Panel builders need a DC supply for control cabinets: a DIN rail switching power supply that turns mains into 24 V for controllers, valves and relays. One fitter mounts it, wires it from the front and moves on. Mains arrives at the bottom and 24 V leaves at the top. Stripped or ferruled wires must go in without a tool and come out with a small screwdriver. The two plus wires share the current. The user also needs a lamp, a voltage adjuster and an isolated signal contact. A failed unit is replaced whole.

The maker is a power-electronics firm with board assembly, coil winding, a toolroom and final test. Its regular suppliers cover castings, turned and milled parts, mouldings, sheet metal, extrusions, springs, ferrites, rubber, films and fasteners.

| Need | Target or limit |
|---|---|
| Volume | 30,000 a year |
| Output | 24 V DC, 20 A continuous |
| Mains | 100–240 V AC, 50/60 Hz |
| Overall size, all projections | 70 wide, 150 high, 145 mm deep |
| Mass | 1.2 kg at most |
| Loss at full load, 100 V | 50 W at most |
| Full load in still air | 35 °C at 100 V, 50 °C at 230 V |
| Upkeep | none for ten years |
| 24 V wires | 2 plus, 3 minus, 2.5–6 mm², 80 N pull (IEC 60999) |
| Mains wires | 2 line, 2 neutral, 1 earth, 0.75–2.5 mm², 50 N pull |
| Signal wires | 2, up to 1.5 mm² |
| Rail | IEC 60715, 35 mm: 7.5 deep with 1 mm lips, 15 deep with 1.5 mm lips |
| Release from rail | screwdriver, 40 N at most |
| Mains to 24 V | reinforced insulation, 6 mm over boards |
| Enclosure | IP20 |
| Factory cost | €65 at most |

# The design

**What the cabinet asks of the unit**

1. **Currents.** The output is 24 × 20 = 480 W. With an estimated 41 W lost at 100 V, the mains side draws (480 + 41) / 100 = 5.2 A; I allow 5.5 A for an imperfect waveform. Each plus terminal carries 10 A.

2. **Pulls.** An 80 N pull on a 24 V wire acts at the top of the front panel. A 50 N pull on a mains wire acts 72 mm below the rail hook, while the catch sits 35 mm below it. The catch therefore sees about 50 × 72 / 35 = 103 N, ignoring the unit's weight.

**Fitting 480 W beside its neighbours**

3. **Main board on the right wall.** A board parallel to the front could be about 67 × 142 mm, or 95 cm², at the size limit. The circuit takes about 116 cm². Standing the board against a side wall uses the depth instead. Small boards behind the terminals and an upright control card take the rest.

4. **The transformer sets the width.** The mains is rectified and boosted to 390 V, and a resonant half-bridge puts half of that on 24 turns. Against 3 turns, 195 / 8 = 24.4 V. The ferrite core stands 44 mm high on a 2 mm base, in 51.9 mm between board and left wall. Adding the 1.6 board, a 3.5 gap behind it and two 1.5 walls gives 60 mm.

**Getting heat out without a fan**

5. **No fan.** A fan would shrink the unit, but it wears and clogs, and ten years without upkeep rules it out.

6. **Sheet walls with two inner spreaders.** Finned shells averaging 5 mm thick would add about 2 × 124 × 110 × 3.5 × 0.00268 = 256 g. Even if they saved both spreaders, about 120 g, the unit would reach 1.18 kg and have almost no slack under the limit. I use 1.5 mm aluminium 5052 walls. Two aluminium spreaders, with 0.5 mm filled silicone pads under the power devices, carry their heat to the left wall. Both are sawn from one extruded section, which serves the cost limit.

7. **A draught for the rest.** The cover has 67 holes of 5.5 mm and four slots at top and bottom. They begin behind the output board, and the rear spreader's fins run upright in that air. The front spreader lies ahead of the vents, so it depends on the wall.

8. **Steel cover.** The 0.8 mm DC01 cover is not the main heat path, so cheaper steel will do. It wraps top, back and bottom, and screws to nuts clinched in both walls.

**Wires that go in by hand and stay in**

9. **Spring terminals.** Screws need a tool for every wire, and so do cage clamps. A hairpin spring lets a stiff or ferruled wire push past its leg. A hole beside each entry admits the release blade.

10. **Grip by bite.** I estimate 17–21 N on an output wire. At a friction of 0.3, 21 N on two faces holds only 13 N. The leg therefore leans 60° to the wire at rest, and its sheared edge bites when the wire is pulled. Five cross ridges on the current bar, 0.2 mm high, bite from the other side.

11. **Force kept in metal.** Each spring lies in a folded copper channel, with the wire on one flange and the fixed leg on the other. The nylon housing is not squeezed for years. Three 1.6 × 0.8 pins per output bar give 10 / 3.84 = 2.6 A/mm².

12. **Pull into the panel.** The output and input housings widen behind the 2 mm polycarbonate panel and bear on it. At the top two barbs, each 7 mm long with 0.8 mm engaged, 80 N gives about 41 / 5.6 = 7 MPa.

**Holding two lip thicknesses**

13. **Fixed hook and sliding catch.** A one-piece plastic spring foot would stay loaded in warm air and creep. I use a zinc-plated steel bracket with a 28 mm wide hook, an acetal slider and a stainless coil spring. A catch face sloped by 22° would take up the play on either lip, but it would overlap a 1.5 lip by only about 0.5 mm and rely on friction to stay up under the 103 N load. A tug on a mains wire could so drop the unit. The face therefore runs flat, 1.7 behind the rail's front. Drawn by 3.5, the catch clears a 1.5 lip by 0.6, so at rest it grips 3.5 − 0.6 = 2.9 mm of it.

14. **Spring.** With 0.8 wire, 4.2 mean diameter and 12 active coils, the rate is about 4 N/mm. Compressed by 3.5 at rest and 7 when drawn, it pushes with 14–28 N. Two fixed shoulders under the rail stop the unit being lifted off its hook.

**Keeping mains away from metal and from 24 V**

15. **Solder side.** Leads stand out 1.4 in the 3.5 gap, which leaves 2.1 mm to the earthed wall. That is under the 3 mm I want, so a 0.5 polycarbonate sheet covers the wall behind the live leads.

16. **Transformer barrier.** The primary wire is triple-insulated, and the windings sit side by side with a 2 mm divider between them. A closed pocket in the base parts the core from the board and the primary's bare ends.

17. **Earth.** The mains earth wire has its own M4 post on the right wall.

**Making 30,000 a year**

- Walls, cover and bracket: progressive dies. Bend radii are at least one thickness, with reliefs at the lugs. Only the bracket's hook is tighter, at half a thickness, and needs soft steel.
- Panel, light guide, housings, backs, bobbin, bases and slider: injection moulding, with draft and chambers open to one side.
- Current bars: blanked, grooved by coining to raise the ridges, folded and tinned. Clamp springs: sheared and formed, keeping the sharp edge.
- Spreaders: extruded, sawn, drilled, tapped and anodised.
- Pads, insulator, choke dividers and the printed warning label: steel-rule dies.
- Ferrite cores: pressed and fired. The transformer halves are then ground to set the air gap. The boost choke's powder ring is pressed and annealed.
- Windings and latch spring: wound from wire. Boards: etched, placed, soldered and varnished.
- Bought: power devices, pin header, screws, clinch nuts, standoffs, earth hardware and anchor pins.

**Order of assembly**

1. Wind the transformer on its bobbin and the chokes on their rings, then add the transformer's core and the bases.
2. Fit pads and devices to the spreaders.
3. Load bars and springs into the housings, weld on the backs, and solder the output and input boards to their bars.
4. Solder these groups and the control card to the main board, except the input end. A silicone pad bonds the card to the rear spreader.
5. Fit nuts, standoffs, earth post and insulator to the right wall, then the main board.
6. Stick the warning label on the panel, put the input end in, snap the panel on, and connect mains and earth.
7. Add the left wall and its five screws, then slide the cover on from behind and fix it with two screws at the top and two at the bottom.
8. Screw on the rail foot with slider and spring. Set 24 V and test.

**Check against the brief**

| Target | Verdict |
|---|---|
| 24 V, 20 A; 100–240 V | To be tested |
| Size | Met: 60 × 129.3 × 127.8 mm; 132.8 high with the slider drawn; limit 70 × 150 × 145 |
| Mass | Met: 1.04 kg of 1.2 |
| Loss | To be tested; estimated 41 W at 100 V |
| Full load in still air | To be tested |
| Ten years without upkeep | Not shown: the electrolytic capacitors' life must be worked out from their temperature; no fan or air filter |
| Wire entries | Met in number: 5, 5 and 2. Missed for collared ferrules above 4 mm² (24 V) and 1.5 mm² (mains), and at 1.5 mm² (signal, where the collar is about 4 wide and the entry 3.7): the entries must widen, or the buyer, not yet asked, allow plain ones. Wire range to be tested |
| Lamp, adjuster, signal contact | Light guide, trimmer bore and two-pole block drawn; function and isolation to be tested |
| 80 N and 50 N pull | Not shown: friction of 0.3 holds 13 of the 80 N, the bite must do the rest |
| Rail fit | Met in size: 35.5 recess; the catch ends 5.3 behind the rail's front, inside 7.5, and grips 2.9 of a 1.5 lip. The hold under load is to be tested |
| Release force | To be tested; the spring takes 28 N, friction comes on top |
| Insulation | To be tested: distances over the boards, and withstand |
| IP20 | To be tested with the finger probe; no opening admits a 12.5 mm ball |
| Cost | Not costed: the parts must be priced against €65 before release; sheet walls, the steel cover and the shared extrusion serve it |

**Trade-offs, and what stays open**

- The front spreader has no draught of its own. I estimate 117 °C at 100 V in 40 °C air, so it comes first in the heat test. Before that, the junctions must be worked out at the brief's 35 and 50 °C; if too hot, the left wall must be thicker. The left wall it lies on can burn a hand, so a yellow label with the hot-surface sign sits beside it on the panel, where it shows from the front. Whether the buyer allows a wall this hot is still to be asked.
- The wire grip needs a friction of about 0.6 to reach the rated pulls. A mains wire that slips out is live, so the current bars have cross ridges that bite from the other side too. I start with 0.2 mm; pull tests must settle their height, and they add a step to the die. If the bite falls short, the clamp springs must be thicker.
- The catch's flat face costs 1.7 − 1 = 0.7 mm play on a 1 lip. It clears that lip by 0.9 when drawn, so it grips 3.5 − 0.9 = 2.6 mm of it.
- Nothing is sealed; varnish protects the boards.

design.py (build123d, millimetres) builds the pieces and their assembly, and ends with product, the parts list, where each made piece names the folder of its shop programs. Its other words: bodies: what moves as one, the first standing still; joins: how the copies of a body hold; joints: a tree, each at 0 in the pose drawn; after: joints that move first; stops: copies that meet at the end of a range; springs: their two ends; order: each copy with the way it comes from, and how far; show: about six seconds of the product at work; stands: false if it is held, hung or bolted down; mounted: what a wall, door or bench holds; along: threaded on before the wire is fixed; limbs: a latch, tab or flap that bends as part of its piece; yearly: how many are made in a year; spec: the ratings, loads, sizes and flows of such a product; tools: tool points with their payload; harnesses: wires and cables with their ends, holds and runs, cut to length. Part 1 of 2:

FILE: design.py
"""DIN rail switching power supply, 100-240 V AC to 24 V 20 A, with push-in terminals."""
from collections import namedtuple
from math import cos, radians, sin, sqrt, tan

from build123d import *


# Case: x across, y from the front face to the rail, z up
WIDTH, HEIGHT, DEPTH, CHAMFER = 60, 124, 113, 7.3
SIDE, MID = WIDTH / 2, HEIGHT / 2
WALL_T, LUG_R, FLANGE_R, COVER_T, COVER_R = 1.5, 1.5, 2.5, 0.8, 1.2
INSIDE, WALL_BACK = SIDE - WALL_T, DEPTH - COVER_T
FLANGE_W, FLANGE_Z = 13, 2.2
LUG_Y, LUG_L, RELIEF_W, TIP_R = 34.2, 11.5, 1.5, 4.5
LUG_X, LUG_W, RELIEF_D = 23.3, 9.6, 3.8  # room for the lug's bend and its clinch nut
TONGUE_Z, TONGUE_W, TONGUE_H = 22, 6, 0.4
HOOKS, SLOT_W, SLOT_L = [(17.2, 11), (23.5, HEIGHT - 11)], 2.2, 8.6
TAB_Z, TAB_SLOT_W, TAB_SLOT_L = 106, 2, 7
PANEL_SCREW = (13.2, HOOKS[1][1])
FRONT_SINK_SCREWS, REAR_SINK_SCREWS = [(14.4, 51.5), (14.4, 86.7)], [(47.3, 97.8), (61.4, 71.3)]
SINK_D, SINK_HOLE, M3, M3_CLEAR = 5.9, 3.7, 3, 3.4
VENT_D, VENT_Y, VENT_PITCH, VENT_ROW, VENT_COUNT, VENT_ROWS = 5.5, 39, 7.3, 5.7, 10, 7
LOUVRE_X, LOUVRE_YS, LOUVRE_L, LOUVRE_W = 24.5, (54, 90), 30, 3
NOTCH_W, NOTCH_D, BACK_W, CORNER_Y = 41, 3, 53, 108
BACK_SCREWS = [(x, z) for z in (22, 72) for x in (-22.3, 22.3)]

# Front panel
PANEL_T, SKIRT_T, SKIRT_Y, LIP, PLAY, LOOSE, DRAFT = 2, 1.7, 6, 1.3, 0.1, 0.3, 0.6
SCOOP_W, SCOOP_D, SCOOP_FLAT, SCOOP_L = 6, 3.3, 29.4, 40.4
GROOVE_W, GROOVE_D, GROOVE_L = 3.6, 0.7, 30
LAMP, LAMP_W, LAMP_H, ADJUSTER, ADJUSTER_D = (18.2, 77), 2.8, 2, (18.3, 70.6), 4.4
ARM_W, BARB, BOSS_D, BOSS_L, PILOT, GUIDE_L = 8, 0.9, 6, 6.6, 2.3, 10
BOSSES = [(-18.3, 11.5), (18.3, 11.5)]
SIGN, SIGN_W, SIGN_T = (-20, 90), 12, 0.2  # hot-surface label, beside the left wall

# Push-in terminals: x along the row, y from the wire toward the current bar, z into the block
Clamp = namedtuple("Clamp", "room span funnel throat bore bar_t bar_r pins pin_w spring_t bow swing")
LARGE = Clamp(6.3, 24, 14.5, 2.3, 4.2, 0.8, 0.7, (0, -4, -8), 1.6, 0.65, 4, 22.5)  # 2.5 to 6 mm2 stripped 15, collared ferrules to 4 mm2
MEDIUM = Clamp(4.2, 18, 11.2, 1.2, 3, 0.6, 0.5, (-1, -10), 1.2, 0.55, 3.2, 19.5)  # 0.75 to 2.5 mm2 stripped 10, collared ferrules to 1.5 mm2
SMALL = MEDIUM._replace(span=13.5, funnel=8.4, throat=0.9, bore=2.4, pins=(-1,), pin_w=1, spring_t=0.4, bow=2.4)  # to 1.5 mm2 stripped 8
Block = namedtuple("Block", "poles pitch width above below proud depth mouth release release_y clamp")
OUTPUT = Block(5, 7.5, 39.4, 5.8, 12.9, 1.5, 30, (5.8, 7.2), (4.6, 4), 6.7, LARGE)
INPUT = Block(5, 5.3, 27.6, 3.3, 10.4, 1.5, 21, (4.6, 4.6), (2.8, 3), 4.4, MEDIUM)
ALARM = Block(2, 5.2, 12, 4.3, 9.6, 0.5, 16, (3.7, 3.7), (3.4, 2.3), 4, SMALL)
OUTPUT_AT = Plane((0, -OUTPUT.proud, 116.3), (-1, 0, 0), (0, 1, 0)).location
INPUT_AT = Plane((0, -INPUT.proud, 7.6), (1, 0, 0), (0, 1, 0)).location
ALARM_AT = Plane((18.8, -ALARM.proud, 85.2), (0, 0, 1), (0, 1, 0)).location
PROBE, PROBE_ZS, NECK_D = (4.6, 2.6, 0.6), (3, 7), 0.8
FACE_T, CELL_T, BACK_T, PLUG_H, SILL_T, CONE_L = 1.5, 1, 1.3, 1.5, 0.7, 1
SLOPE, PRELOAD, BOW_ROOM = 60, 0.3, 0.7
BITE_H, BITE_PITCH, BITES = 0.2, 0.6, 6  # cross grooves in a current bar, with ridges between them

# Boards (on the main board X is the case's z, and Y the case's y)
BOARD_T, STANDOFF_L, STANDOFF_D, LEAD_OUT = 1.6, 5, 4.2, 1.4
THROUGH = BOARD_T + LEAD_OUT
MAIN_X = SIDE - STANDOFF_L - BOARD_T
MAIN = Plane((MAIN_X, 0, 0), (0, 0, 1), (-1, 0, 0)).location
MAIN_EDGE = [(3, 41), (7.5, 41, 1), (7.5, 35, 1), (17, 35, 1), (17, 3.5), (114, 3.5), (117.5, 7), (117.5, 41, 1), (121, 41), (121, 107), (3, 107)]
MOUNTS = [(21, 9), (8, 101.5), (114.5, 100.5)]
OUTPUT_Y = OUTPUT_AT.position.Y + OUTPUT.depth + BACK_T
INPUT_Y = INPUT_AT.position.Y + INPUT.depth + BACK_T
LINK_ZS, LINK_W = (102.5, 112), 6.6
MAINS_WIRES, EARTH_WIRE = [(-17.5, 29.6), (-17.5, 22.6)], (16.3, 21)
INPUT_EDGE = [(-25.5, 3.5), (22.5, 3.5), (22.5, 16), (19.5, 19), (19.5, 26.5), (8.5, 26.5, 1), (8.5, 33), (-25.5, 33)]
CARD_Y, CARD_EDGE = 48, [(55, 0), (94, 0), (94, 44.5), (55, 44.5)]
HEADER_AT, HEADER_PITCH, HEADER_PINS, HEADER_H = (58.5, CARD_Y - 1.5), 2.54, (0, 2, 3, 4, 5, 6, 7, 8, 10, 11), 5
SHEET_T = 0.5
SHEET_EDGE = [(2, 43), (4, 41), (4, 34.5), (17, 34.5), (17, 16), (24.5, 16), (24.5, 6.2), (92, 6.2), (92, 27), (120, 27), (120, 107.5), (2, 107.5)]
EARTH, EARTH_D, EARTH_L, RING_T, WASHER_T = (30, 12.6), 7.1, 10, 0.8, 0.5
NUT_D, NUT_H, SHANK_D, SHANK_L = 6.3, 1.5, 4.2, 0.9
HOLES = {"lead": 1.2, "bridge": 1.6, "header": 1.1, "small": 1.5, "large": 2, "choke": 1.8, "primary": 1.6, "secondary": 3.1, "mains": 1.6, "earth": 2.15, "screw": 3.2}

# Heat spreaders and the power devices on them
SPREADER_L, SPREADER_H, WEB_T, CAP_T, CAP_W, FOOT_W, FOOT_H, STEP = 54.5, MAIN_X + INSIDE, 5, 4.5, 20, 7, 9.5, 2.5
FIN_T, FIN_L, FIN_ZS, MOUTH_D = 1.6, 4.5, (15, 25, 31.5, 38), 3.8
PAD_T, PAD_SQUEEZE, PAD_Z = 0.5, 0.07, 5.5
DEVICE_Z, DEVICE_HOLE_Z, TAB_T, TO_220, GBU = 7, 19.6, 3, (10.2, 15.9, 4.6, 0.8), (22, 18, 3.5, 1.2)
TO_3PF, TO_3PF_HOLE_Z = (15.5, 26.5, 5.5, 0.8, 0.9), DEVICE_Z + 22
Spreader = namedtuple("Spreader", "start face wall_screws feet devices hole_zs pad_h")
FRONT = Spreader(36, 27, FRONT_SINK_SCREWS, (58, 84), (48, 68, 82), (DEVICE_HOLE_Z, TO_3PF_HOLE_Z, DEVICE_HOLE_Z), 31)
REAR = Spreader(65, 64, REAR_SINK_SCREWS, (95, 116), (71, 84, 101.5, 113.5), 4 * (DEVICE_HOLE_Z,), 20.5)
FOOT_Y = -STEP - FOOT_W / 2
CARD_PAD, CARD_PAD_AT = (10, 32, 5), (73.5, 24)  # behind the control card's thermistor
FET_LEADS, DIODE_LEADS = [(2.54, 2.6), (0, 6.6), (-2.54, 2.6)], [(2.54, 2.6), (-2.54, 2.6)]  # TO-220F, drain formed forward
BOOST_LEADS = [(5.45 * k, 3.7) for k in (1, 0, -1)]  # TO-3PF
BRIDGE_LEADS = [(5.08 * k, 2.2) for k in (1.5, 0.5, -0.5, -1.5)]  # GBU

# Transformer (ETD 44) and chokes, each with its axis along z and y up from the board
CORE_W, CORE_T, CORE_H, LEG_D, WINDOW_D, WINDOW_H, AIR_GAP = 44, 14.8, 22.3, 14.8, 33.3, 16.5, 0.3
BOBBIN_BORE, BOBBIN_D, BOBBIN_L, CHEEK_D, CHEEK_T, DIVIDER_T = 15.4, 17.8, 31.8, 32.1, 1.2, 2
PRIMARY_D, PRIMARY_LEAD, SECONDARY_D, SECONDARY_LEAD, ROW_X = 28, 1.3, 30.2, 2.8, 11.5
PRIMARY_ENDS = [(x, -13.5) for x in (-ROW_X, ROW_X)]
SECONDARY_ENDS = [(x, z) for x in (-ROW_X, ROW_X) for z in (7, 12.5)]  # the starts of both halves, then their finishes
ANCHORS, ANCHOR_D = [(x, -19) for x in (-ROW_X, ROW_X)], 1.2
PLINTH_W, PLINTH_ZS, PLINTH_T, POCKET_T, POCKET_H = 28, (-21.5, 16), 2, 1.2, 7
Toroid = namedtuple("Toroid", "outer inner thick eye")
BOOST, FILTER = Toroid(33, 20, 14, 10), Toroid(21, 13, 10, 8)
BUILD, SEATED, CHOKE_WIRE, CHOKE_GAP, BASE, BASE_T, LEAD_X, LEAD_Z = 2.5, 0.4, 1.5, 3, (20, 18), 1.5, 7.5, 6.4
EYE_PLATE = (FILTER.thick + 2 * BUILD, FILTER.inner - 2 * PLAY, 2)
BOOST_ENDS, FILTER_ENDS = [(LEAD_X, -LEAD_Z), (-LEAD_X, LEAD_Z)], [(LEAD_X, -LEAD_Z), (LEAD_X, LEAD_Z)]
PLINTH_ON = Pos(94, 87.5)
TRANSFORMER_ON = PLINTH_ON * Pos(0, 0, PLINTH_T + CORE_W / 2) * Rot(0, 0, 90) * Rot(90, 0, 0)
BOOST_ON = Pos(44, 63.5) * Rot(0, 0, 90) * Rot(90, 0, 0)
FILTER_X, FILTER_YS = 18, (75, 45)
FILTERS_ON = [Pos(FILTER_X, y) * Rot(90, 0, 0) for y in FILTER_YS]

# Rail foot for the 35 mm top-hat rail of IEC 60715, with lips 1 or 1.5 thick
RAIL_RECESS, RAIL_SLOT, CATCH_REACH, CATCH_H, TRAVEL = 35.5, 1.7, 2.9, 5.3, 3.5
RAIL_TOP, RAIL_BOTTOM = MID + RAIL_RECESS / 2, MID - RAIL_RECESS / 2
BRACKET_T, BRACKET_H, BRACKET_W, BRACKET_ZS, LANCE = 1.6, 8, 34.6, (12, RAIL_TOP - 1), 2.4
FLOOR = DEPTH + BRACKET_H
HOOK_W, HOOK_R, HOOK_LEG, HOOK_FLARE = 28, 0.8, 2.4, 8
SHOULDER_X, SHOULDER_H, LIFT = 10.5, 3.5, 0.5
CATCH_W, CATCH_T, SLIDER_GAP, SLIDER_TOP, BAR_T, EYE_OUT = 17, 3.8, 0.2, 56, 2.3, 4.5
SEAT_Z, SEAT_W, SEAT_L = 20.2, 4.2, 7.5
SPRING_D, SPRING_WIRE, SPRING_L, SPRING_FREE, SKIN_T = 5, 0.8, 16.5, 20, 0.9
SPRING_Y = DEPTH + SLIDER_GAP + SPRING_D / 2

# Screw heads, and the captive washers of the device screws
HEAD_D, HEAD_H, WASHERS = 5.5, 0.8, 1.2
STAND = Pos(0, 0, EYE_OUT)  # the slider's eye, under the case, is the lowest point

CUT, KEEP = Mode.SUBTRACT, Mode.INTERSECT
ON_TOP = (Align.CENTER, Align.CENTER, Align.MIN)
UNDER = (Align.CENTER, Align.CENTER, Align.MAX)


def outline(corners):
    """A face from corners (u, v), or (u, v, radius) where they are rounded."""
    with BuildSketch() as sketch:
        Polygon(*[c[:2] for c in corners], align=None)
        for u, v, r in (c for c in corners if len(c) == 3):
            fillet(sketch.vertices().sort_by_distance((u, v))[0], r)
    return sketch.sketch


def both_ends(lower):
    """Corners (y, z) of the case's lower half, followed by their mirror images in the upper half."""
    return lower + [(y, HEIGHT - z, *r) for y, z, *r in reversed(lower)]


def both_sides(right):
    return right + [(-x, *rest) for x, *rest in reversed(right)]


def hairpin(r, opening, fixed, free):
    """Corners of a bow about the origin: its fixed leg runs along v, and its free leg opens toward u."""
    a = radians(opening)
    return [(-r, fixed), (-r, -r / tan(a / 2), r), (r * cos(a) + free * sin(a), free * cos(a) - r * sin(a))]


def folded_strip(r, t, *legs):
    return outline(hairpin(r, *legs) + hairpin(r - t, *legs)[::-1])


# ---------------------------------------------------------------- case
def wall_edge(lug_z, flange_y, tip=()):
    """A side wall's corners, with its lugs reaching lug_z and its back flange reaching flange_y."""
    bevel, root, heel = CHAMFER + LIP * sqrt(2), COVER_T + RELIEF_D, WALL_BACK - WALL_T - FLANGE_R
    a, b, r = LUG_Y - LUG_W / 2, LUG_Y + LUG_W / 2, 0.6
    return both_ends([
        (LIP + SCOOP_D, MID - SCOOP_FLAT / 2), (LIP, MID - SCOOP_L / 2),
        (LIP, TONGUE_Z + TONGUE_W / 2), (LIP - TONGUE_H, TONGUE_Z + TONGUE_W / 2),
        (LIP - TONGUE_H, TONGUE_Z - TONGUE_W / 2), (LIP, TONGUE_Z - TONGUE_W / 2),
        (LIP, bevel - LIP), (bevel - COVER_T, COVER_T),
        (a - RELIEF_W, COVER_T), (a - RELIEF_W, root, r), (a, root, r), (a, lug_z, *tip),
        (b, lug_z, *tip), (b, root, r), (b + RELIEF_W, root, r), (b + RELIEF_W, COVER_T),
        (heel - 2, COVER_T), (heel - 0.6, FLANGE_Z), (flange_y, FLANGE_Z, *tip)])


def angle(u, v, t, r, up, out):
    """Section of a bend with its heel at (u, v): one leg rises by up, the other runs toward -u by out."""
    way = 1 if up > 0 else -1
    return outline([(u, v, r + t), (u, v + up), (u - t, v + up), (u - t, v + way * t, r), (u - out, v + way * t), (u - out, v)])


def side_wall():
    """The right-hand form that both walls share: plate, hook slots, and two lugs and a back flange with holes for clinch nuts."""
    lug_bend, flange_bend = WALL_T + LUG_R, WALL_T + FLANGE_R
    with BuildPart() as wall:
        with BuildSketch(Plane.YZ.offset(INSIDE)):
            add(outline(wall_edge(COVER_T + lug_bend, WALL_BACK - flange_bend)))
            with Locations(*HOOKS):
                RectangleRounded(SLOT_W, SLOT_L, 0.5, mode=CUT)
        extrude(amount=WALL_T)
        with BuildSketch(Plane.XZ.offset(-LUG_Y)):
            add(angle(SIDE, COVER_T, WALL_T, LUG_R, RELIEF_D, LUG_L))
            add(angle(SIDE, HEIGHT - COVER_T, WALL_T, LUG_R, -RELIEF_D, LUG_L))
        extrude(amount=LUG_W / 2, both=True)
        fillet(wall.edges().filter_by(Axis.Z).group_by(Axis.X)[0], TIP_R)
        with BuildSketch(Plane.XY.offset(MID)):
            add(angle(SIDE, WALL_BACK, WALL_T, FLANGE_R, -flange_bend - 0.5, FLANGE_W))
        extrude(amount=MID - FLANGE_Z, both=True)
        fillet(wall.edges().filter_by(Axis.Y).group_by(Axis.X)[0], TIP_R)
        with Locations((LUG_X, LUG_Y, MID)):
            Hole(SHANK_D / 2)
        with Locations(*[Pos(x, WALL_BACK, z) * Rot(-90, 0, 0) for x, z in BACK_SCREWS if x > 0]):
            Hole(SHANK_D / 2, 2 * WALL_T)
    return wall.part


def on_left(y, z):
    return Pos(-SIDE, y, z) * Rot(0, -90, 0)


def make_left_wall():
    with BuildPart() as wall:
        add(side_wall().mirror(Plane.YZ))
        with Locations(*[on_left(*at) for at in (PANEL_SCREW, *FRONT_SINK_SCREWS, *REAR_SINK_SCREWS)]):
            CounterSinkHole(SINK_HOLE / 2, SINK_D / 2, 2 * WALL_T, 90)
        with BuildSketch(Plane.YZ.offset(-SIDE)), Locations((OUTPUT_Y + BOARD_T / 2, TAB_Z)):
            RectangleRounded(TAB_SLOT_W, TAB_SLOT_L, 0.3)
        extrude(amount=WALL_T, mode=CUT)
    return wall.part


def make_right_wall():
    with BuildPart() as wall:
        add(side_wall())
        with BuildSketch(Plane.YZ.offset(INSIDE)):
            with Locations(*[(y, z) for z, y in MOUNTS]):
                Circle(STANDOFF_D / 2)
            with Locations(EARTH):
                Circle(EARTH_D / 2)
        extrude(amount=WALL_T, mode=CUT)
    return wall.part


VENTS = [((row - VENT_ROWS // 2) * VENT_ROW, VENT_Y + (k + row % 2 / 2) * VENT_PITCH) for row in range(VENT_ROWS) for k in range(VENT_COUNT - row % 2)]
LOUVRES = [(x, y) for x in (-LOUVRE_X, LOUVRE_X) for y in LOUVRE_YS]
COVER_SIDE = [(SIDE, CHAMFER, 0.5), (SIDE, CORNER_Y - 1.5), (BACK_W / 2, CORNER_Y + 2)]
COVER_NOTCH = [(0.5 * NOTCH_W, CHAMFER + NOTCH_D, 0.5), (0.5 * NOTCH_W, CHAMFER)]


def make_cover():
    with BuildPart() as cover:
        with BuildSketch(Plane.YZ):
            add(outline(both_ends([(CHAMFER, 0), (DEPTH, 0, COVER_R + COVER_T)])))
            add(outline(both_ends([(0, COVER_T), (WALL_BACK, COVER_T, COVER_R)])), mode=CUT)
        extrude(amount=SIDE, both=True)
        with BuildSketch():
            add(outline(both_sides(COVER_SIDE + [(BACK_W / 2, DEPTH + 1)])))
            with Locations(*VENTS):
                Circle(VENT_D / 2, mode=CUT)
            with Locations(*LOUVRES):
                SlotOverall(LOUVRE_L, LOUVRE_W, rotation=90, mode=CUT)
            with Locations((-LUG_X, LUG_Y), (LUG_X, LUG_Y)):
                Circle(M3_CLEAR / 2, mode=CUT)
        extrude(amount=HEIGHT, mode=KEEP)
        with BuildSketch(Plane.XY.offset(HEIGHT)):
            add(outline(both_sides(COVER_NOTCH)))
        extrude(amount=-COVER_T, mode=CUT)
        with Locations(*[Pos(x, DEPTH, z) * Rot(-90, 0, 0) for x, z in BACK_SCREWS]):
            Hole(M3_CLEAR / 2, 2 * COVER_T)
    return cover.part


# ---------------------------------------------------------------- front panel
def nose(inset):
    """The front's lower corners (y, z), inset behind its face."""
    bevel = CHAMFER + inset * sqrt(2)
    return [(inset, bevel - inset, max(2.5 - inset, 0.5)), (bevel - COVER_T - PLAY, COVER_T + PLAY)]


def scoops(inset):
    """The two finger recesses, inset behind the face."""
    with BuildPart() as scoop:
        with BuildSketch(Plane.YZ.offset(-SIDE)):
            add(outline(both_ends([(inset - SCOOP_D, MID - SCOOP_L + SCOOP_FLAT / 2), (inset + SCOOP_D, MID - SCOOP_FLAT / 2)])))
        extrude(amount=2 * SCOOP_W, dir=(SCOOP_W, -SCOOP_D, 0))
        mirror(about=Plane.YZ)
    return scoop.part


def hook_arm(y, z):
    return [(SKIRT_Y, z - ARM_W / 2 - 0.4), (y + SLOT_W / 2, z - ARM_W / 2), (y + SLOT_W / 2, z + ARM_W / 2), (SKIRT_Y, z + ARM_W / 2 + 0.4)]


def on_front(x, z, y=0):
    """A place on the front, with z pointing into the case."""
    return Plane((x, y, z), (1, 0, 0), (0, 1, 0)).location


def adjuster_bore():
    return on_front(*ADJUSTER) * Cone(ADJUSTER_D / 2, ADJUSTER_D / 2 - 0.5, GUIDE_L, align=ON_TOP, mode=Mode.PRIVATE)


def make_front_panel():
    skirt, (top_y, top_z) = INSIDE - PLAY, PANEL_SCREW
    rim = [nose(PANEL_T)[1], (SKIRT_Y, sum(nose(PANEL_T)[1]) - SKIRT_Y)]
    with BuildPart() as hollow:
        with BuildSketch(Plane.YZ):
            add(outline(both_ends(nose(PANEL_T) + [(DEPTH, COVER_T + PLAY)])))
        extrude(amount=SIDE, both=True)
        with BuildSketch():
            add(outline(both_sides([(skirt - SKIRT_T, 0), (skirt - SKIRT_T + 0.35, OUTPUT_Y)])))
        extrude(amount=HEIGHT, mode=KEEP)
        add(scoops(PANEL_T + 0.3), mode=CUT)
    with BuildPart() as panel:
        with BuildSketch(Plane.YZ):
            add(outline(both_ends(nose(0) + rim)))
            for hook in HOOKS:
                add(outline(hook_arm(*hook)))
        extrude(amount=SIDE, both=True)
        add(scoops(0), mode=CUT)
        face = panel.faces().sort_by(Axis.Y)[0]
        fillet([e for e in face.edges() if abs(e.center().Z - MID) < SCOOP_L / 2], 2)
        add(hollow.part, mode=CUT)
        with BuildSketch(Plane.YZ.offset(skirt)):  # seats of the walls
            add(outline(wall_edge(0, DEPTH)))
            with Locations((LIP, TONGUE_Z), (LIP, HEIGHT - TONGUE_Z)):
                Rectangle(2 * TONGUE_H, TONGUE_W + 4 * PLAY)
        seat = extrude(amount=2 * WALL_T, mode=CUT)
        mirror(seat, Plane.YZ, mode=CUT)
        for y, z in HOOKS:
            catch = y - SLOT_W / 2 + LOOSE
            with BuildSketch(Plane.XY.offset(z)):
                add(outline([(skirt, catch), (skirt + BARB, catch), (skirt + BARB, catch + 0.5), (skirt, y + SLOT_W / 2)]))
                mirror(about=Plane.YZ)
            extrude(amount=ARM_W / 2 - 0.5, both=True)
        with BuildSketch(Plane(on_front(BOSS_L / 2 - skirt, top_z, PANEL_T / 2))):  # boss of the panel's screw
            Rectangle(BOSS_L, BOSS_D + 0.4)
        extrude(amount=top_y + BOSS_D / 2 - PANEL_T / 2, taper=DRAFT)
        with BuildSketch(Plane.YZ.offset(-skirt)), Locations(((PANEL_T + top_y - 3) / 2, top_z)):
            RectangleRounded(top_y - 3 - PANEL_T, 3.4, 0.6)
        extrude(amount=BOSS_L - 1.5, taper=1, mode=CUT)
        with Locations(on_left(top_y, top_z)):
            Hole(PILOT / 2, WALL_T + BOSS_L + 1)
        for x, z in BOSSES:
            with Locations(on_front(x, z, PANEL_T)):
                Cone(BOSS_D / 2, BOSS_D / 2 - 0.2, INPUT_Y - PANEL_T, align=ON_TOP)
                Cone(PILOT / 2 - 0.1, PILOT / 2 + 0.07, INPUT_Y - PANEL_T, align=ON_TOP, mode=CUT)
        for block, place, more in ((OUTPUT, OUTPUT_AT, 3), (INPUT, INPUT_AT, 0), (ALARM, ALARM_AT, 0)):
            with BuildSketch(Plane(place)), Locations((0, (block.above + more - block.below) / 2)):
                Rectangle(block.width + 2 * LOOSE, block.above + more + block.below + 2 * LOOSE)
            extrude(amount=2 * SKIRT_Y, taper=-DRAFT, mode=CUT)
        with BuildSketch(Plane.XZ), Locations(LAMP):
            RectangleRounded(LAMP_W, LAMP_H, 0.4)
        extrude(amount=-PANEL_T, mode=CUT)
        with Locations(on_front(*ADJUSTER)):  # a tube leads the screwdriver to the trimmer
            Cone(ADJUSTER_D / 2 + 0.9, ADJUSTER_D / 2 + 0.4, GUIDE_L, align=ON_TOP)
        add(adjuster_bore(), mode=CUT)
        r = (GROOVE_W**2 / 4 + GROOVE_D**2) / (2 * GROOVE_D)
        with BuildSketch(Plane.YZ), Locations((GROOVE_D - r, MID)):
            SlotCenterToCenter(GROOVE_L - GROOVE_W, 2 * r, rotation=90)
            Rectangle(r, 2 * GROOVE_L, align=(Align.MAX, Align.CENTER), mode=CUT)
        revolve(axis=Axis((0, GROOVE_D - r, 0), (0, 0, 1)), mode=CUT)
    return panel.part


def make_light_guide():
    with BuildPart() as guide:
        with BuildSketch():
            RectangleRounded(LAMP_W - 2 * PLAY, LAMP_H - 2 * PLAY, 0.4)
        extrude(amount=PANEL_T)
        with BuildSketch(Plane.XY.offset(PANEL_T)):  # flange behind the panel
            RectangleRounded(LAMP_W + 2, LAMP_H + 1, 0.5)
        extrude(amount=PANEL_T)
    return guide.part


def make_warning_label():
    """A triangle of film, printed with the hot-surface sign; its tip points up on the panel."""
    with BuildPart() as label:
        with BuildSketch():
            low, tip = SIGN_W / (2 * sqrt(3)), -SIGN_W / sqrt(3)
            add(outline([(-SIGN_W / 2, low, 1), (0, tip, 1), (SIGN_W / 2, low, 1)]))
        extrude(amount=SIGN_T)
    return label.part


# ---------------------------------------------------------------- terminals
def poles(block):
    return [(k - (block.poles - 1) / 2) * block.pitch for k in range(block.poles)]


def shoulder(block):
    """Where (z) a block widens behind the panel, on which it bears when a wire is pulled."""
    return block.proud + PANEL_T + PLAY


def sill(block):
    return -block.release_y - block.release[1] / 2 - SILL_T


def cage(c):
    """A current bar's outer faces: the free edges of its flanges and its web (x), under the spring and over the wire (y)."""
    web = (c.room + c.bar_t) / 2
    return web - c.room + PLAY, web, c.throat - c.span - c.bar_t, c.throat + c.bar_t


def spring_width(c):
    return c.room - PLAY - c.bar_t - 0.6 * c.bar_r


def bow(block):
    """Centre (y, z) of a clamp spring's bow."""
    c = block.clamp
    return c.throat - c.span + c.bow, shoulder(block) + CELL_T + c.bow


def leg_length(c):
    return (c.span + PRELOAD - c.bow * (1 + cos(radians(SLOPE)))) / sin(radians(SLOPE))


def chambers(block):
    """The rooms for springs and bars, open to the back; the funnels end just before the springs' legs."""
    c, (y, z), slant = block.clamp, bow(block), tan(radians(SLOPE))
    leg_y = y + (c.bow + PLAY) / cos(radians(SLOPE))
    nose, inner = z - c.bow, CELL_T - block.below
    with BuildPart() as rooms:
        with BuildSketch(Plane.XY.offset(FACE_T)):
            with Locations(*[(x + c.bar_t / 2, c.throat - c.span / 2) for x in poles(block)]):
                Rectangle(c.room, c.span + 2 * c.bar_t)
        extrude(amount=block.depth - FACE_T, taper=-DRAFT)
        with BuildSketch(Plane.YZ):
            add(outline([(block.above, 0), (block.above, c.funnel), (leg_y + (c.funnel - z) * slant, c.funnel), (sill(block), z + (sill(block) - leg_y) / slant),
                         (sill(block) - 0.2, FACE_T), (inner + 0.1, FACE_T), (inner, nose), (-2 * c.span, nose), (-2 * c.span, 0)]))
        extrude(amount=block.width, both=True, mode=CUT)
        with BuildSketch(Plane.XY.offset(z)):  # a ledge ahead of each bar guides the bow
            with Locations(*[(x + cage(c)[0] + spring_width(c) + PLAY, 0) for x in poles(block)]):
                Rectangle(2 * c.bar_t, 3 * c.span, align=(Align.MIN, Align.CENTER))
        extrude(amount=-z, taper=-DRAFT, mode=CUT)
    return rooms.part


def block_plan(block, grown=0):
    """A block's outline behind the panel."""
    low = cage(block.clamp)[2] - CELL_T
    with BuildSketch() as plan, Locations((0, (block.above + low) / 2)):
        RectangleRounded(block.width + 2 * grown, block.above - low + 2 * grown, 0.3 + grown)
    return plan.sketch


def housing(block):
    c, (wide, high) = block.clamp, block.mouth
    straight, step = high - wide, shoulder(block)
    funnel = [(0, 0, wide), (0, c.funnel - CONE_L, wide - 0.3), (c.throat - (c.bore + straight) / 2, c.funnel, c.bore)]
    with BuildPart() as body:
        with BuildSketch():
            add(block_plan(block))
        extrude(amount=block.depth, taper=-DRAFT)
        with BuildSketch(Plane.YZ):
            add(outline([(-block.below, 0), (-block.below - step * tan(radians(DRAFT)), step), (-2 * c.span, step), (-2 * c.span, 0)]))
        extrude(amount=block.width, both=True, mode=CUT)
        add(chambers(block), mode=CUT)
        for x in poles(block):
            for y, z, size in funnel:  # it takes a ferrule's collar, and its cone leads the wire onto the bar
                with BuildSketch(Plane.XY.offset(z)), Locations((x, y)):
                    SlotCenterToCenter(straight, size, rotation=90) if straight else Circle(size / 2)
            loft(ruled=True, mode=CUT)
        with BuildSketch(), Locations(*[(x, -block.release_y) for x in poles(block)]):
            Rectangle(*block.release)
        extrude(amount=c.funnel, taper=DRAFT, mode=CUT)
    return body.part


def make_output_housing():
    with BuildPart() as body:
        add(housing(OUTPUT))
        with Locations(*[(x, OUTPUT.above, z) for x in poles(OUTPUT) for z in PROBE_ZS]):
            Box(PROBE[0], 2 * PROBE[2], PROBE[1], mode=CUT)
    return body.part


def make_input_housing():
    with BuildPart() as body:
        add(housing(INPUT))
        with BuildSketch(), Locations(*[(x, -INPUT.release_y / 2) for x in poles(INPUT)]):  # a neck joins entry and release hole to a keyhole
            Rectangle(INPUT.release[0], INPUT.release_y)
        extrude(amount=NECK_D, taper=DRAFT, mode=CUT)
    return body.part


def pin_slots(block):
    """Where the bars' pins pass: through the back, or sideways out of the alarm block."""
    c = block.clamp
    size = (block.below, PLUG_H) if block is ALARM else (c.pin_w + 2 * PLAY, PLUG_H + BACK_T)
    with BuildPart() as slots:
        with Locations(*[(x + c.room / 2, y - c.pin_w / 2 - PLAY, block.depth - PLUG_H) for x in poles(block) for y in c.pins]):
            Box(c.bar_t + 0.5, *size, align=(Align.CENTER, Align.MIN, Align.MIN))
    return slots.part


def make_alarm_housing():
    with BuildPart() as body:
        add(housing(ALARM))
        with Locations((0, 0, PLUG_H - SMALL.pin_w)):  # when the block is pushed, the slots' floors bear on the pins next to the board
            add(pin_slots(ALARM), mode=CUT)
    return body.part


def clamp_spring(block):
    """A hairpin that flexes along its whole length; its sheared edge meets the wire at 45 to 50 degrees, and bites when it is pulled."""
    c, (y, z) = block.clamp, bow(block)
    with BuildPart() as spring:
        with BuildSketch(Plane.YZ.offset(cage(c)[0])), Locations((y, z)):
            add(folded_strip(c.bow, c.spring_t, SLOPE, block.depth - PLUG_H - z, leg_length(c)))
        extrude(amount=spring_width(c))
    return spring.part


def web_front(block):
    """Corners (y, z) of a bar's front edge, which runs from the funnel's end to the spring's bow."""
    c = block.clamp
    return [(sill(block), c.funnel), (c.throat - c.span + 2 * c.bar_r, bow(block)[1])]


def pin_edge(block):
    """Corners (y, z) of a bar's solder pins; the alarm's pin turns toward the main board."""
    c, end = block.clamp, block.depth
    root, half, tip = end - PLUG_H, c.pin_w / 2, end + BACK_T + THROUGH
    if block is ALARM:
        y, tip = c.pins[0], MAIN_X + THROUGH - ALARM_AT.position.X
        return [(y + half, root), (y + half, end - c.pin_w), (tip, end - c.pin_w), (tip, end), (y - half, end), (y - half, root)]
    return [at for y in c.pins for at in ((y + half, root), (y + half, tip), (y - half, tip), (y - half, root))]


def current_bar(block):
    """A channel: one flange takes the wire and the other the spring, so that the contact force stays in metal."""
    c, start, pins = block.clamp, bow(block)[1], pin_edge(block)
    (edge, web, low, top), t, r = cage(c), c.bar_t, c.bar_r
    with BuildPart() as bar:
        with BuildSketch(Plane.XY.offset(start)):
            add(outline([(edge, top), (web, top, r + t), (web, low, r + t), (edge, low), (edge, low + t), (web - t, low + t, r), (web - t, top - t, r), (edge, top - t)]))
        extrude(amount=block.depth - PLUG_H - start)
        with BuildSketch(Plane.YZ):
            add(outline([(top, start), (top, c.funnel), *web_front(block)]))
        extrude(amount=c.room, both=True, mode=CUT)
        with BuildSketch(Plane.YZ.offset(web - t)):
            add(outline([(pins[0][0], c.funnel), *pins, (pins[-1][0], c.funnel)]))
        extrude(amount=t)
        reach = start + hairpin(c.bow, SLOPE - c.swing, 0, leg_length(c))[-1][1]  # the spring's edge at full swing
        with BuildSketch(Plane.YZ.offset(web - t - r - PLAY)):  # the ridges between these grooves bite the wire opposite the spring
            for z in [reach - k * BITE_PITCH for k in range(BITES)]:
                add(outline([(c.throat, z - BITE_H), (c.throat + BITE_H, z), (c.throat, z + BITE_H)]))
        extrude(amount=-c.room, mode=CUT)
    return bar.part


def spring_ribs(block):
    """Each rib leaves its spring's bow room to flex; its back stops the leg at full swing."""
    c, (y, z) = block.clamp, bow(block)
    with BuildPart() as ribs:
        with BuildSketch(Plane.XY.offset(FACE_T)), Locations(*[(x, c.throat - c.bore) for x in poles(block)]):
            Rectangle(0.4 * c.room, c.span, align=(Align.CENTER, Align.MAX))
        extrude(amount=block.depth - PLUG_H - FACE_T, taper=-DRAFT)
        with BuildSketch(Plane.YZ), Locations(Location((y, z), DRAFT)):
            add(outline(hairpin(c.bow - c.spring_t - BOW_ROOM, SLOPE + DRAFT - c.swing + 2, block.depth, 2 * block.depth)))
        extrude(amount=block.width, both=True, mode=KEEP)
    return ribs.part


def block_back(block):
    """Shuts the chambers: its plugs stop the wires and lengthen the creepage from pole to pole, and its ribs hold the springs."""
    c, end = block.clamp, block.depth
    grown = end * tan(radians(DRAFT))
    with BuildPart() as back:
        with BuildSketch(Plane.XY.offset(end)):
            add(block_plan(block, grown))
        extrude(amount=BACK_T)
        with Locations(*[(x + c.bar_t / 2, c.throat - c.span / 2, end) for x in poles(block)]):
            Box(c.room + grown, c.span + 2 * c.bar_t + grown, PLUG_H, align=UNDER)
        add(spring_ribs(block))
        add(pin_slots(block), mode=CUT)
    return back.part


def make_output_back():
    return block_back(OUTPUT)


def make_input_back():
    return block_back(INPUT)


def make_alarm_back():
    return block_back(ALARM)


def make_large_spring():
    return clamp_spring(OUTPUT)


def make_medium_spring():
    return clamp_spring(INPUT)


def make_small_spring():
    return clamp_spring(ALARM)


def make_output_bar():
    return current_bar(OUTPUT)


def make_input_bar():
    return current_bar(INPUT)


def make_alarm_bar():
    return current_bar(ALARM)


# ---------------------------------------------------------------- boards
def pins_at(place, points):
    """Where the points (x, z) of an upright piece meet the board."""
    return [tuple((place * Pos(x, 0, z)).position)[:2] for x, z in points]


def device_on(spreader, k):
    return Pos(spreader.devices[k], spreader.face + PAD_T - PAD_SQUEEZE)


def leads_at(spreader, k, leads):
    return [tuple((device_on(spreader, k) * Pos(lead)).position)[:2] for lead in leads]


def bar_pins(block, place):
    """For each pole from the left, where its pins (x, z) meet the terminal board."""
    c = block.clamp
    return sorted([tuple((place * Pos(x + c.room / 2, pin)).position)[::2] for pin in c.pins] for x in poles(block))


FEET = [(z, s.face + FOOT_Y) for s in (FRONT, REAR) for z in s.feet]
HEADER = [HEADER_AT[0] + k * HEADER_PITCH for k in HEADER_PINS]
LINKS, LINK_SLOT = [(z, OUTPUT_Y + BOARD_T / 2) for z in LINK_ZS], (LINK_W + BOARD_T, BOARD_T + 0.2)
MAIN_PINS = {
    "Bridge": ("bridge", leads_at(FRONT, 0, BRIDGE_LEADS)),
    "Boost switch": ("bridge", leads_at(FRONT, 1, BOOST_LEADS)),
    "Boost diode": ("lead", leads_at(FRONT, 2, DIODE_LEADS)),
    "Low switch": ("lead", leads_at(REAR, 0, FET_LEADS)),
    "High switch": ("lead", leads_at(REAR, 1, FET_LEADS)),
    "Lower rectifier": ("lead", leads_at(REAR, 2, FET_LEADS)),
    "Upper rectifier": ("lead", leads_at(REAR, 3, FET_LEADS)),
    **{f"{name} coil {k}": ("choke", pins_at(on, [(side * x, z) for x, z in FILTER_ENDS]))
       for k, on in enumerate(FILTERS_ON, 1) for name, side in (("Line", -1), ("Neutral", 1))},
    "Boost coil": ("choke", pins_at(BOOST_ON, BOOST_ENDS)),
    "Primary": ("primary", pins_at(TRANSFORMER_ON, PRIMARY_ENDS)),
    "Secondary": ("secondary", pins_at(TRANSFORMER_ON, SECONDARY_ENDS)),
    "Anchors": ("small", pins_at(TRANSFORMER_ON, ANCHORS)),
    "Header": ("header", [(z, HEADER_AT[1]) for z in HEADER]),
    "Alarm": ("small", [(ALARM_AT.position.Z + x + SMALL.room / 2, ALARM_AT.position.Y + ALARM.depth - SMALL.pin_w / 2) for x in poles(ALARM)]),
    "Screws": ("screw", MOUNTS + FEET)}
OUTPUT_EDGE = [
    (-INSIDE, 91.5), (14, 91.5), (19.5, 97), (MAIN_X, 97),
    *[at for z in LINK_ZS for at in ((MAIN_X, z - LINK_W / 2), (MAIN_X + THROUGH, z - LINK_W / 2), (MAIN_X + THROUGH, z + LINK_W / 2), (MAIN_X, z + LINK_W / 2))],
    (MAIN_X, 117), (19, 119), (19, 122.4), (-19, 122.4), (-19, 119), (-INSIDE, 117),
    (-INSIDE, TAB_Z + 3.3), (PLAY - SIDE, TAB_Z + 3.3), (PLAY - SIDE, TAB_Z - 3.3), (-INSIDE, TAB_Z - 3.3)]


def board(edge, holes):
    with BuildPart() as plate:
        with BuildSketch():
            add(outline(edge))
            for kind, places in holes:
                with Locations(*places):
                    Circle(HOLES[kind] / 2, mode=CUT)
        extrude(amount=BOARD_T)
    return plate.part


def make_main_board():
    with BuildPart() as plate:
        add(board(MAIN_EDGE, MAIN_PINS.values()))
        with BuildSketch(), Locations(*LINKS):
            SlotOverall(*LINK_SLOT)
        extrude(amount=BOARD_T, mode=CUT)
    return plate.part


def make_output_board():
    return board(OUTPUT_EDGE, [("large", pole) for pole in bar_pins(OUTPUT, OUTPUT_AT)])


def make_input_board():
    return board(INPUT_EDGE, [("screw", BOSSES), ("mains", MAINS_WIRES), ("earth", [EARTH_WIRE]), *[("small", pole) for pole in bar_pins(INPUT, INPUT_AT)]])


def make_control_board():
    return board(CARD_EDGE, [("header", [(z, HEADER_H) for z in HEADER])])


def make_insulator():
    with BuildPart() as sheet:
        with BuildSketch():
            add(outline([(*corner, 1) for corner in SHEET_EDGE]))
            with Locations(*MOUNTS[1:]):
                Circle(STANDOFF_D / 2 + PLAY, mode=CUT)
        extrude(amount=SHEET_T)
    return sheet.part


# ---------------------------------------------------------------- heat spreaders
def spreader_section():
    """Corners (y, z): the devices lie on y = 0, the foot steps back from their leads, the cap lies on the left wall."""
    under = SPREADER_H - CAP_T
    fins = [at for z in reversed(FIN_ZS) for at in ((-WEB_T, z + FIN_T / 2, 0.8), (-WEB_T - FIN_L, z + FIN_T / 2, 0.6), (-WEB_T - FIN_L, z - FIN_T / 2, 0.6), (-WEB_T, z - FIN_T / 2, 0.8))]
    return [(-STEP, 0, 0.4), (-STEP, 3, 0.8), (0, 3 + STEP, 0.8), (0, under, 1), (2, under, 0.5), (2, SPREADER_H, 0.5), (-CAP_W, SPREADER_H, 0.5),
            (-CAP_W, under, 0.5), (-WEB_T - 1.5, under, 1), (-WEB_T - 1.5, under - 4, 1), (-WEB_T, under - 5.5, 1),
            *fins, (-WEB_T, FOOT_H + 2, 1), (-STEP - FOOT_W, FOOT_H, 1), (-STEP - FOOT_W, 0, 0.4)]


def spreader_holes(s):
    """Tapped holes: place, way in, depth of the thread."""
    return ([((z - s.start, y - s.face, SPREADER_H), (0, 0, -1), 6) for y, z in s.wall_screws]
            + [((z - s.start, FOOT_Y, 0), (0, 0, 1), 5.5) for z in s.feet]
            + [((z - s.start, 0, up), (0, -1, 0), WEB_T + 1) for z, up in zip(s.devices, s.hole_zs)])


def spreader(s):
    with BuildPart() as bar:
        with BuildSketch(Plane.YZ):
            add(outline(spreader_section()))
        extrude(amount=SPREADER_L)
        for at, way, depth in spreader_holes(s):
            with Locations(Plane(at, z_dir=way)):
                Cylinder(M3 / 2, depth, align=ON_TOP, mode=CUT)
                Cylinder(M3 / 2 - 0.25, depth + 1.5, align=ON_TOP, mode=CUT)
                Cone(MOUTH_D / 2, 0, MOUTH_D / 2, align=ON_TOP, mode=CUT)
    return bar.part


def pad_holes(s):
    return [(z - s.start, up - PAD_Z) for z, up in zip(s.devices, s.hole_zs)]


def thermal_pad(s):
    with BuildPart() as pad:
        with BuildSketch():
            RectangleRounded(SPREADER_L, s.pad_h, 1, align=(Align.MIN, Align.MIN))
            with Locations(*pad_holes(s)):
                Circle(HOLES["screw"] / 2, mode=CUT)
        extrude(amount=PAD_T)
    return pad.part


def make_front_spreader():
    return spreader(FRONT)


def make_rear_spreader():
    return spreader(REAR)


def make_front_pad():
    return thermal_pad(FRONT)


def make_rear_pad():
    return thermal_pad(REAR)


def make_card_pad():
    """Leads the rear spreader's heat to the control card's thermistor, and steadies the card."""
    with BuildPart() as pad:
        with BuildSketch():
            RectangleRounded(*CARD_PAD[:2], 1)
        extrude(amount=CARD_PAD[2])
    return pad.part


# ---------------------------------------------------------------- magnetics
def make_core_half():
    with BuildPart() as core:
        Box(CORE_T, CORE_W, CORE_H, align=ON_TOP)
        Cylinder(WINDOW_D / 2, WINDOW_H, align=ON_TOP, mode=CUT)
        with Locations((0, 0, AIR_GAP / 2)):
            Cylinder(LEG_D / 2 - PLAY, WINDOW_H, align=ON_TOP)
    return core.part


def make_bobbin():
    tube, rim, end = BOBBIN_D / 2, CHEEK_D / 2, BOBBIN_L / 2
    with BuildPart() as bobbin:
        with BuildSketch(Plane.XZ):
            add(outline([(BOBBIN_BORE / 2, 0), (rim, 0), (rim, DIVIDER_T / 2 - 0.2), (tube, DIVIDER_T / 2), (tube, end - CHEEK_T),
                         (rim, end - CHEEK_T + 0.2), (rim, end), (BOBBIN_BORE / 2 + 0.15, end)]))
        revolve(axis=Axis.Z)
        mirror(about=Plane.XY)
    return bobbin.part


def leads(ends, d, top, bottom):
    """The tinned ends of a winding, which run down through the board."""
    with BuildPart() as wires:
        with BuildSketch(Plane.XZ.offset(-top)), Locations(*ends):
            Circle(d / 2)
        extrude(amount=top - bottom)
    return wires.part


def coil(side, across, ends, d):
    with BuildPart() as winding:
        with BuildSketch(Plane.XY.offset(side * DIVIDER_T / 2)):
            Circle(across / 2)
            Circle(BOBBIN_D / 2, mode=CUT)
        extrude(amount=side * ((BOBBIN_L - DIVIDER_T) / 2 - CHEEK_T))
        add(leads(ends, d, 0, -CORE_W / 2 - PLINTH_T - THROUGH))
    return winding.part


def make_primary():  # 24 turns of triple-insulated litz, 1.7 across, in three layers: the barrier to core and secondary
    return coil(-1, PRIMARY_D, PRIMARY_ENDS, PRIMARY_LEAD)


def make_secondary():  # 3 turns of two litz wires in hand, each 3.1 across, in two layers
    return coil(1, SECONDARY_D, SECONDARY_ENDS, SECONDARY_LEAD)


def make_transformer_base():
    """Its closed pocket parts the core from the board and from the primary's bare ends; the leads are glued in its holes as pins."""
    length, width = 2 * (CORE_H + PLAY), CORE_T + 2 * PLAY
    holes = ((HOLES["primary"], PRIMARY_ENDS), (HOLES["secondary"], SECONDARY_ENDS), (ANCHOR_D - 0.05, ANCHORS))
    with BuildPart() as base:
        with BuildSketch():
            Rectangle(length + 2 * POCKET_T, width + 2 * POCKET_T)
            add(outline([(z, x, 1.5) for x, z in both_sides([(PLINTH_W / 2, z) for z in PLINTH_ZS])]))
            for d, places in holes:
                with Locations(*[(z, x) for x, z in places]):
                    Circle(d / 2, mode=CUT)
        extrude(amount=PLINTH_T)
        with BuildSketch(Plane.XY.offset(PLINTH_T)):
            Rectangle(length + 2 * POCKET_T, width + 2 * POCKET_T)
        extrude(amount=POCKET_H, taper=DRAFT)
        with BuildSketch(Plane.XY.offset(PLINTH_T)):
            Rectangle(length, width)
        extrude(amount=POCKET_H, taper=-DRAFT, mode=CUT)
    return base.part


def axis_height(toroid):
    return BASE_T + BUILD - SEATED + toroid.outer / 2


def ring(toroid):
    with BuildPart() as core:
        Cylinder(toroid.outer / 2, toroid.thick)
        Cylinder(toroid.inner / 2, toroid.thick, mode=CUT)
        fillet(core.edges().filter_by(GeomType.CIRCLE), 0.8)
    return core.part


def toroid_coil(toroid, ends):
    """The winding round a ring, pressed flat where it sits on its base."""
    foot = BASE_T - axis_height(toroid)
    with BuildPart() as winding:
        Cylinder(toroid.outer / 2 + BUILD, toroid.thick + 2 * BUILD)
        Cylinder(toroid.eye / 2, toroid.thick + 2 * BUILD, mode=CUT)
        fillet(winding.edges().filter_by(GeomType.CIRCLE), BUILD - 0.5)
        split(bisect_by=Plane.XZ.offset(-foot), keep=Keep.BOTTOM)
        add(leads(ends, CHOKE_WIRE, -toroid.inner / 2, foot - BASE_T - THROUGH))
        add(ring(toroid), mode=CUT)
        with Locations((0, foot)):  # the first and last turns part at the base's rib
            Box(CHOKE_GAP, 2 * BUILD, 2 * toroid.thick, mode=CUT)
    return winding.part


def make_boost_core():
    return ring(BOOST)


def make_filter_core():
    return ring(FILTER)


def make_boost_coil():  # 50 turns
    return toroid_coil(BOOST, BOOST_ENDS)


def make_filter_coil():  # 9 turns on one half of the ring
    return split(toroid_coil(FILTER, FILTER_ENDS), Plane.YZ.offset(CHOKE_GAP / 2))


def make_choke_divider():
    """Parts line from neutral in a filter ring's eye."""
    with BuildPart() as divider:
        with BuildSketch():
            RectangleRounded(*EYE_PLATE[:2], 1)
        extrude(amount=EYE_PLATE[2])
    return divider.part


def make_choke_base():
    """Spaces the leads; its rib parts the windings and carries the core."""
    with BuildPart() as base:
        with BuildSketch():
            RectangleRounded(*BASE, 1.5)
            with GridLocations(2 * LEAD_X, 2 * LEAD_Z, 2, 2):
                Circle(HOLES["choke"] / 2, mode=CUT)
        extrude(amount=BASE_T)
        with BuildSketch(Plane.XY.offset(BASE_T)):
            Rectangle(CHOKE_GAP - 1, BASE[1] - 2)
        extrude(amount=BUILD - SEATED, taper=1)
    return base.part


# ---------------------------------------------------------------- rail foot
SEAT_ROOT, HOOK_ROOT, SHOULDER_ROOT = SEAT_Z - 2 * BRACKET_T, RAIL_TOP - HOOK_R, SHOULDER_X + BRACKET_T
SEAT_WINDOW = [(SEAT_W / 2 + LANCE, z, 0.6) for z in (SEAT_ROOT - 0.8, SEAT_ROOT + SEAT_L + LANCE)]
SHOULDER_ZS = (RAIL_BOTTOM - CATCH_T - TRAVEL + LANCE, RAIL_BOTTOM - LIFT)


def catch_window(x):
    """The window's right half, into which a shoulder's metal reaches as far as x."""
    (low, high), side = SHOULDER_ZS, SHOULDER_ROOT + 0.3
    return [(side, low - LANCE, 0.8), (side, low, 0.8), (x, low), (x, high), (side, high, 0.8), (side, high + LANCE, 0.8)]


def make_rail_bracket():
    t, half, (low, high) = BRACKET_T, BRACKET_W / 2, BRACKET_ZS
    with BuildPart() as bracket:
        with BuildSketch(Plane.XY.offset(low)):
            add(outline(both_sides([(half, FLOOR, 2 * t), (half, DEPTH + t, t), (BACK_W / 2, DEPTH + t), (BACK_W / 2, DEPTH),
                                    (half - t, DEPTH, 2 * t), (half - t, FLOOR - t, t)])))
        extrude(amount=high - low)
        with BuildSketch(Plane.XZ.offset(-FLOOR)):
            for window in (SEAT_WINDOW, catch_window(SHOULDER_X - t)):
                add(outline(both_sides(window)))
            with Locations((0, sum(SHOULDER_ZS) / 2)):
                Rectangle(2 * SHOULDER_ROOT, SHOULDER_ZS[1] - SHOULDER_ZS[0])
        extrude(amount=t, mode=CUT)
        with BuildSketch(Plane((0, FLOOR + HOOK_R, HOOK_ROOT), (0, 1, 0), (-1, 0, 0))):  # the hook, flared so that the unit can tilt
            add(folded_strip(HOOK_R + t, t, HOOK_FLARE, 1, HOOK_LEG))
        extrude(amount=HOOK_W / 2, both=True)
        with BuildSketch(Plane.XY.offset(SHOULDER_ZS[0])):  # two shoulders under the rail keep it from being lifted off the hook
            add(angle(t - SHOULDER_X, FLOOR - t, t, t, SHOULDER_H + t, 2 * t + 0.5))
            mirror(about=Plane.YZ)
        extrude(amount=SHOULDER_ZS[1] - SHOULDER_ZS[0])
        with BuildSketch(Plane((0, FLOOR, SEAT_Z), (0, 1, 0), (1, 0, 0))):  # the spring's seat
            add(angle(0, 0, t, t, -2 * t - 1, SEAT_L))
        extrude(amount=SEAT_W / 2, both=True)
        with Locations(*[Pos(x, DEPTH, z) * Rot(-90, 0, 0) for x, z in BACK_SCREWS]):
            Hole(M3_CLEAR / 2, 2 * t)
    return bracket.part


SLIDER_Y, SLIDER_T = DEPTH + SLIDER_GAP, BRACKET_H - BRACKET_T - 2 * SLIDER_GAP
SLIDER_SIDE, NOSE_SIDE, EYE_SIDE, SLIDER_HEEL = BRACKET_W / 2 - BRACKET_T - LOOSE, CATCH_W / 2 + SLIDER_GAP, 5, BRACKET_ZS[0] - 2

def slider_windows():
    """Openings for the screwdriver and the spring, under the catch's nose, and to lighten it."""
    spring, rail, stop, seat = SPRING_D / 2 + SLIDER_GAP, SLIDER_SIDE - BAR_T, SEAT_Z - BRACKET_T, SEAT_Z + SPRING_L
    middle = [(EYE_SIDE, BAR_T - EYE_OUT, BAR_T), (EYE_SIDE, 2 * BAR_T, stop - BAR_T), (spring, stop, seat),
              (rail, seat + BAR_T, RAIL_BOTTOM - CATCH_T), (NOSE_SIDE, RAIL_BOTTOM - PLAY, SLIDER_TOP - BAR_T)]
    beside = [(EYE_SIDE + BAR_T, SLIDER_HEEL, stop - BAR_T), (spring + BAR_T, stop, seat), (NOSE_SIDE + BAR_T, RAIL_BOTTOM + 1, SLIDER_TOP - BAR_T)]
    with BuildPart() as windows:
        with BuildSketch(Plane.XZ.offset(-SLIDER_Y)):
            for x, low, high in middle:
                add(outline(both_sides([(x, low), (x, high)])))
            for x, low, high in beside:
                add(outline([(x, low), (rail, low), (rail, high), (x, high)]))
            mirror(about=Plane.YZ)
        extrude(amount=-SLIDER_T, taper=DRAFT)
    return windows.part


def make_slider():
    top, neck = SLIDER_Y + SLIDER_T, EYE_SIDE + BAR_T
    with BuildPart() as slider:
        with BuildSketch(Plane.XZ.offset(-SLIDER_Y)):
            add(outline(both_sides([(neck, -EYE_OUT, 1.5), (neck, SLIDER_HEEL - BAR_T), (SLIDER_SIDE, SLIDER_HEEL - BAR_T, 1.5), (SLIDER_SIDE, SLIDER_TOP, 1.5)])))
        extrude(amount=-SLIDER_T, taper=DRAFT)
        add(slider_windows(), mode=CUT)
        with Locations(*[Pos(x, top, MID) * Rot(0, 0, 45) for x in (-SLIDER_SIDE, SLIDER_SIDE)]):  # room for the bracket's bends
            Box(BRACKET_T, BRACKET_T, 2 * HEIGHT, mode=CUT)
        with Locations((0, top, SEAT_Z - BRACKET_T)):
            Box(SPRING_D, 2 * BRACKET_T, 1.4 * BRACKET_T, mode=CUT)
        with Locations((0, top, SEAT_Z + SPRING_L + PLAY)):  # a skin shuts the spring's pocket toward the bracket's window
            Box(SPRING_D + 1, SKIN_T, SPRING_L - TRAVEL - PLAY, align=(Align.CENTER, Align.MAX, Align.MAX))
        with BuildSketch(Plane.YZ), Locations((FLOOR, RAIL_BOTTOM)):  # catch: a lead-in, and a flat face that the spring drives behind the lip
            add(outline([(top - FLOOR, -CATCH_T), (CATCH_H, PLAY - CATCH_T), (CATCH_H, -LIFT), (RAIL_SLOT + 0.5, CATCH_REACH),
                         (RAIL_SLOT, CATCH_REACH), (RAIL_SLOT, 0), (top - FLOOR, SLIDER_T * tan(radians(DRAFT)) - PLAY)]))
        extrude(amount=CATCH_W / 2, both=True)
        with BuildSketch(), Locations((0, top)):  # draft on the catch's ends
            add(outline([(CATCH_W / 2, 0), (CATCH_W / 2 - 0.15, 2 * CATCH_H), (CATCH_W, 2 * CATCH_H)]))
            mirror(about=Plane.YZ)
        extrude(amount=HEIGHT, mode=CUT)
    return slider.part


def make_latch_spring():
    with BuildPart() as spring:
        Cylinder(SPRING_D / 2, SPRING_L, align=ON_TOP)
        Cylinder(SPRING_D / 2 - SPRING_WIRE, SPRING_L, align=ON_TOP, mode=CUT)
    return spring.part


# ---------------------------------------------------------------- bought parts
def screw(d, length, head):
    """A cross-recessed screw; head lists its corners (radius, z) from the top down."""
    top = head[0][1]
    with BuildPart() as part:
        with BuildSketch(Plane.XZ):
            add(outline([(0, top), *head, (d / 2, 0.35 - length), (d / 2 - 0.35, -length), (0, -length)]))
        revolve(axis=Axis.Z)
        for turn in (0, 90):
            with BuildSketch(Plane.XZ.rotated((0, 0, turn))):
                add(outline(both_sides([(0.5 * d, top), (0.15 * d, top - 0.5 * d)])))
            extrude(amount=0.1 * d, both=True, mode=CUT)
    return part.part
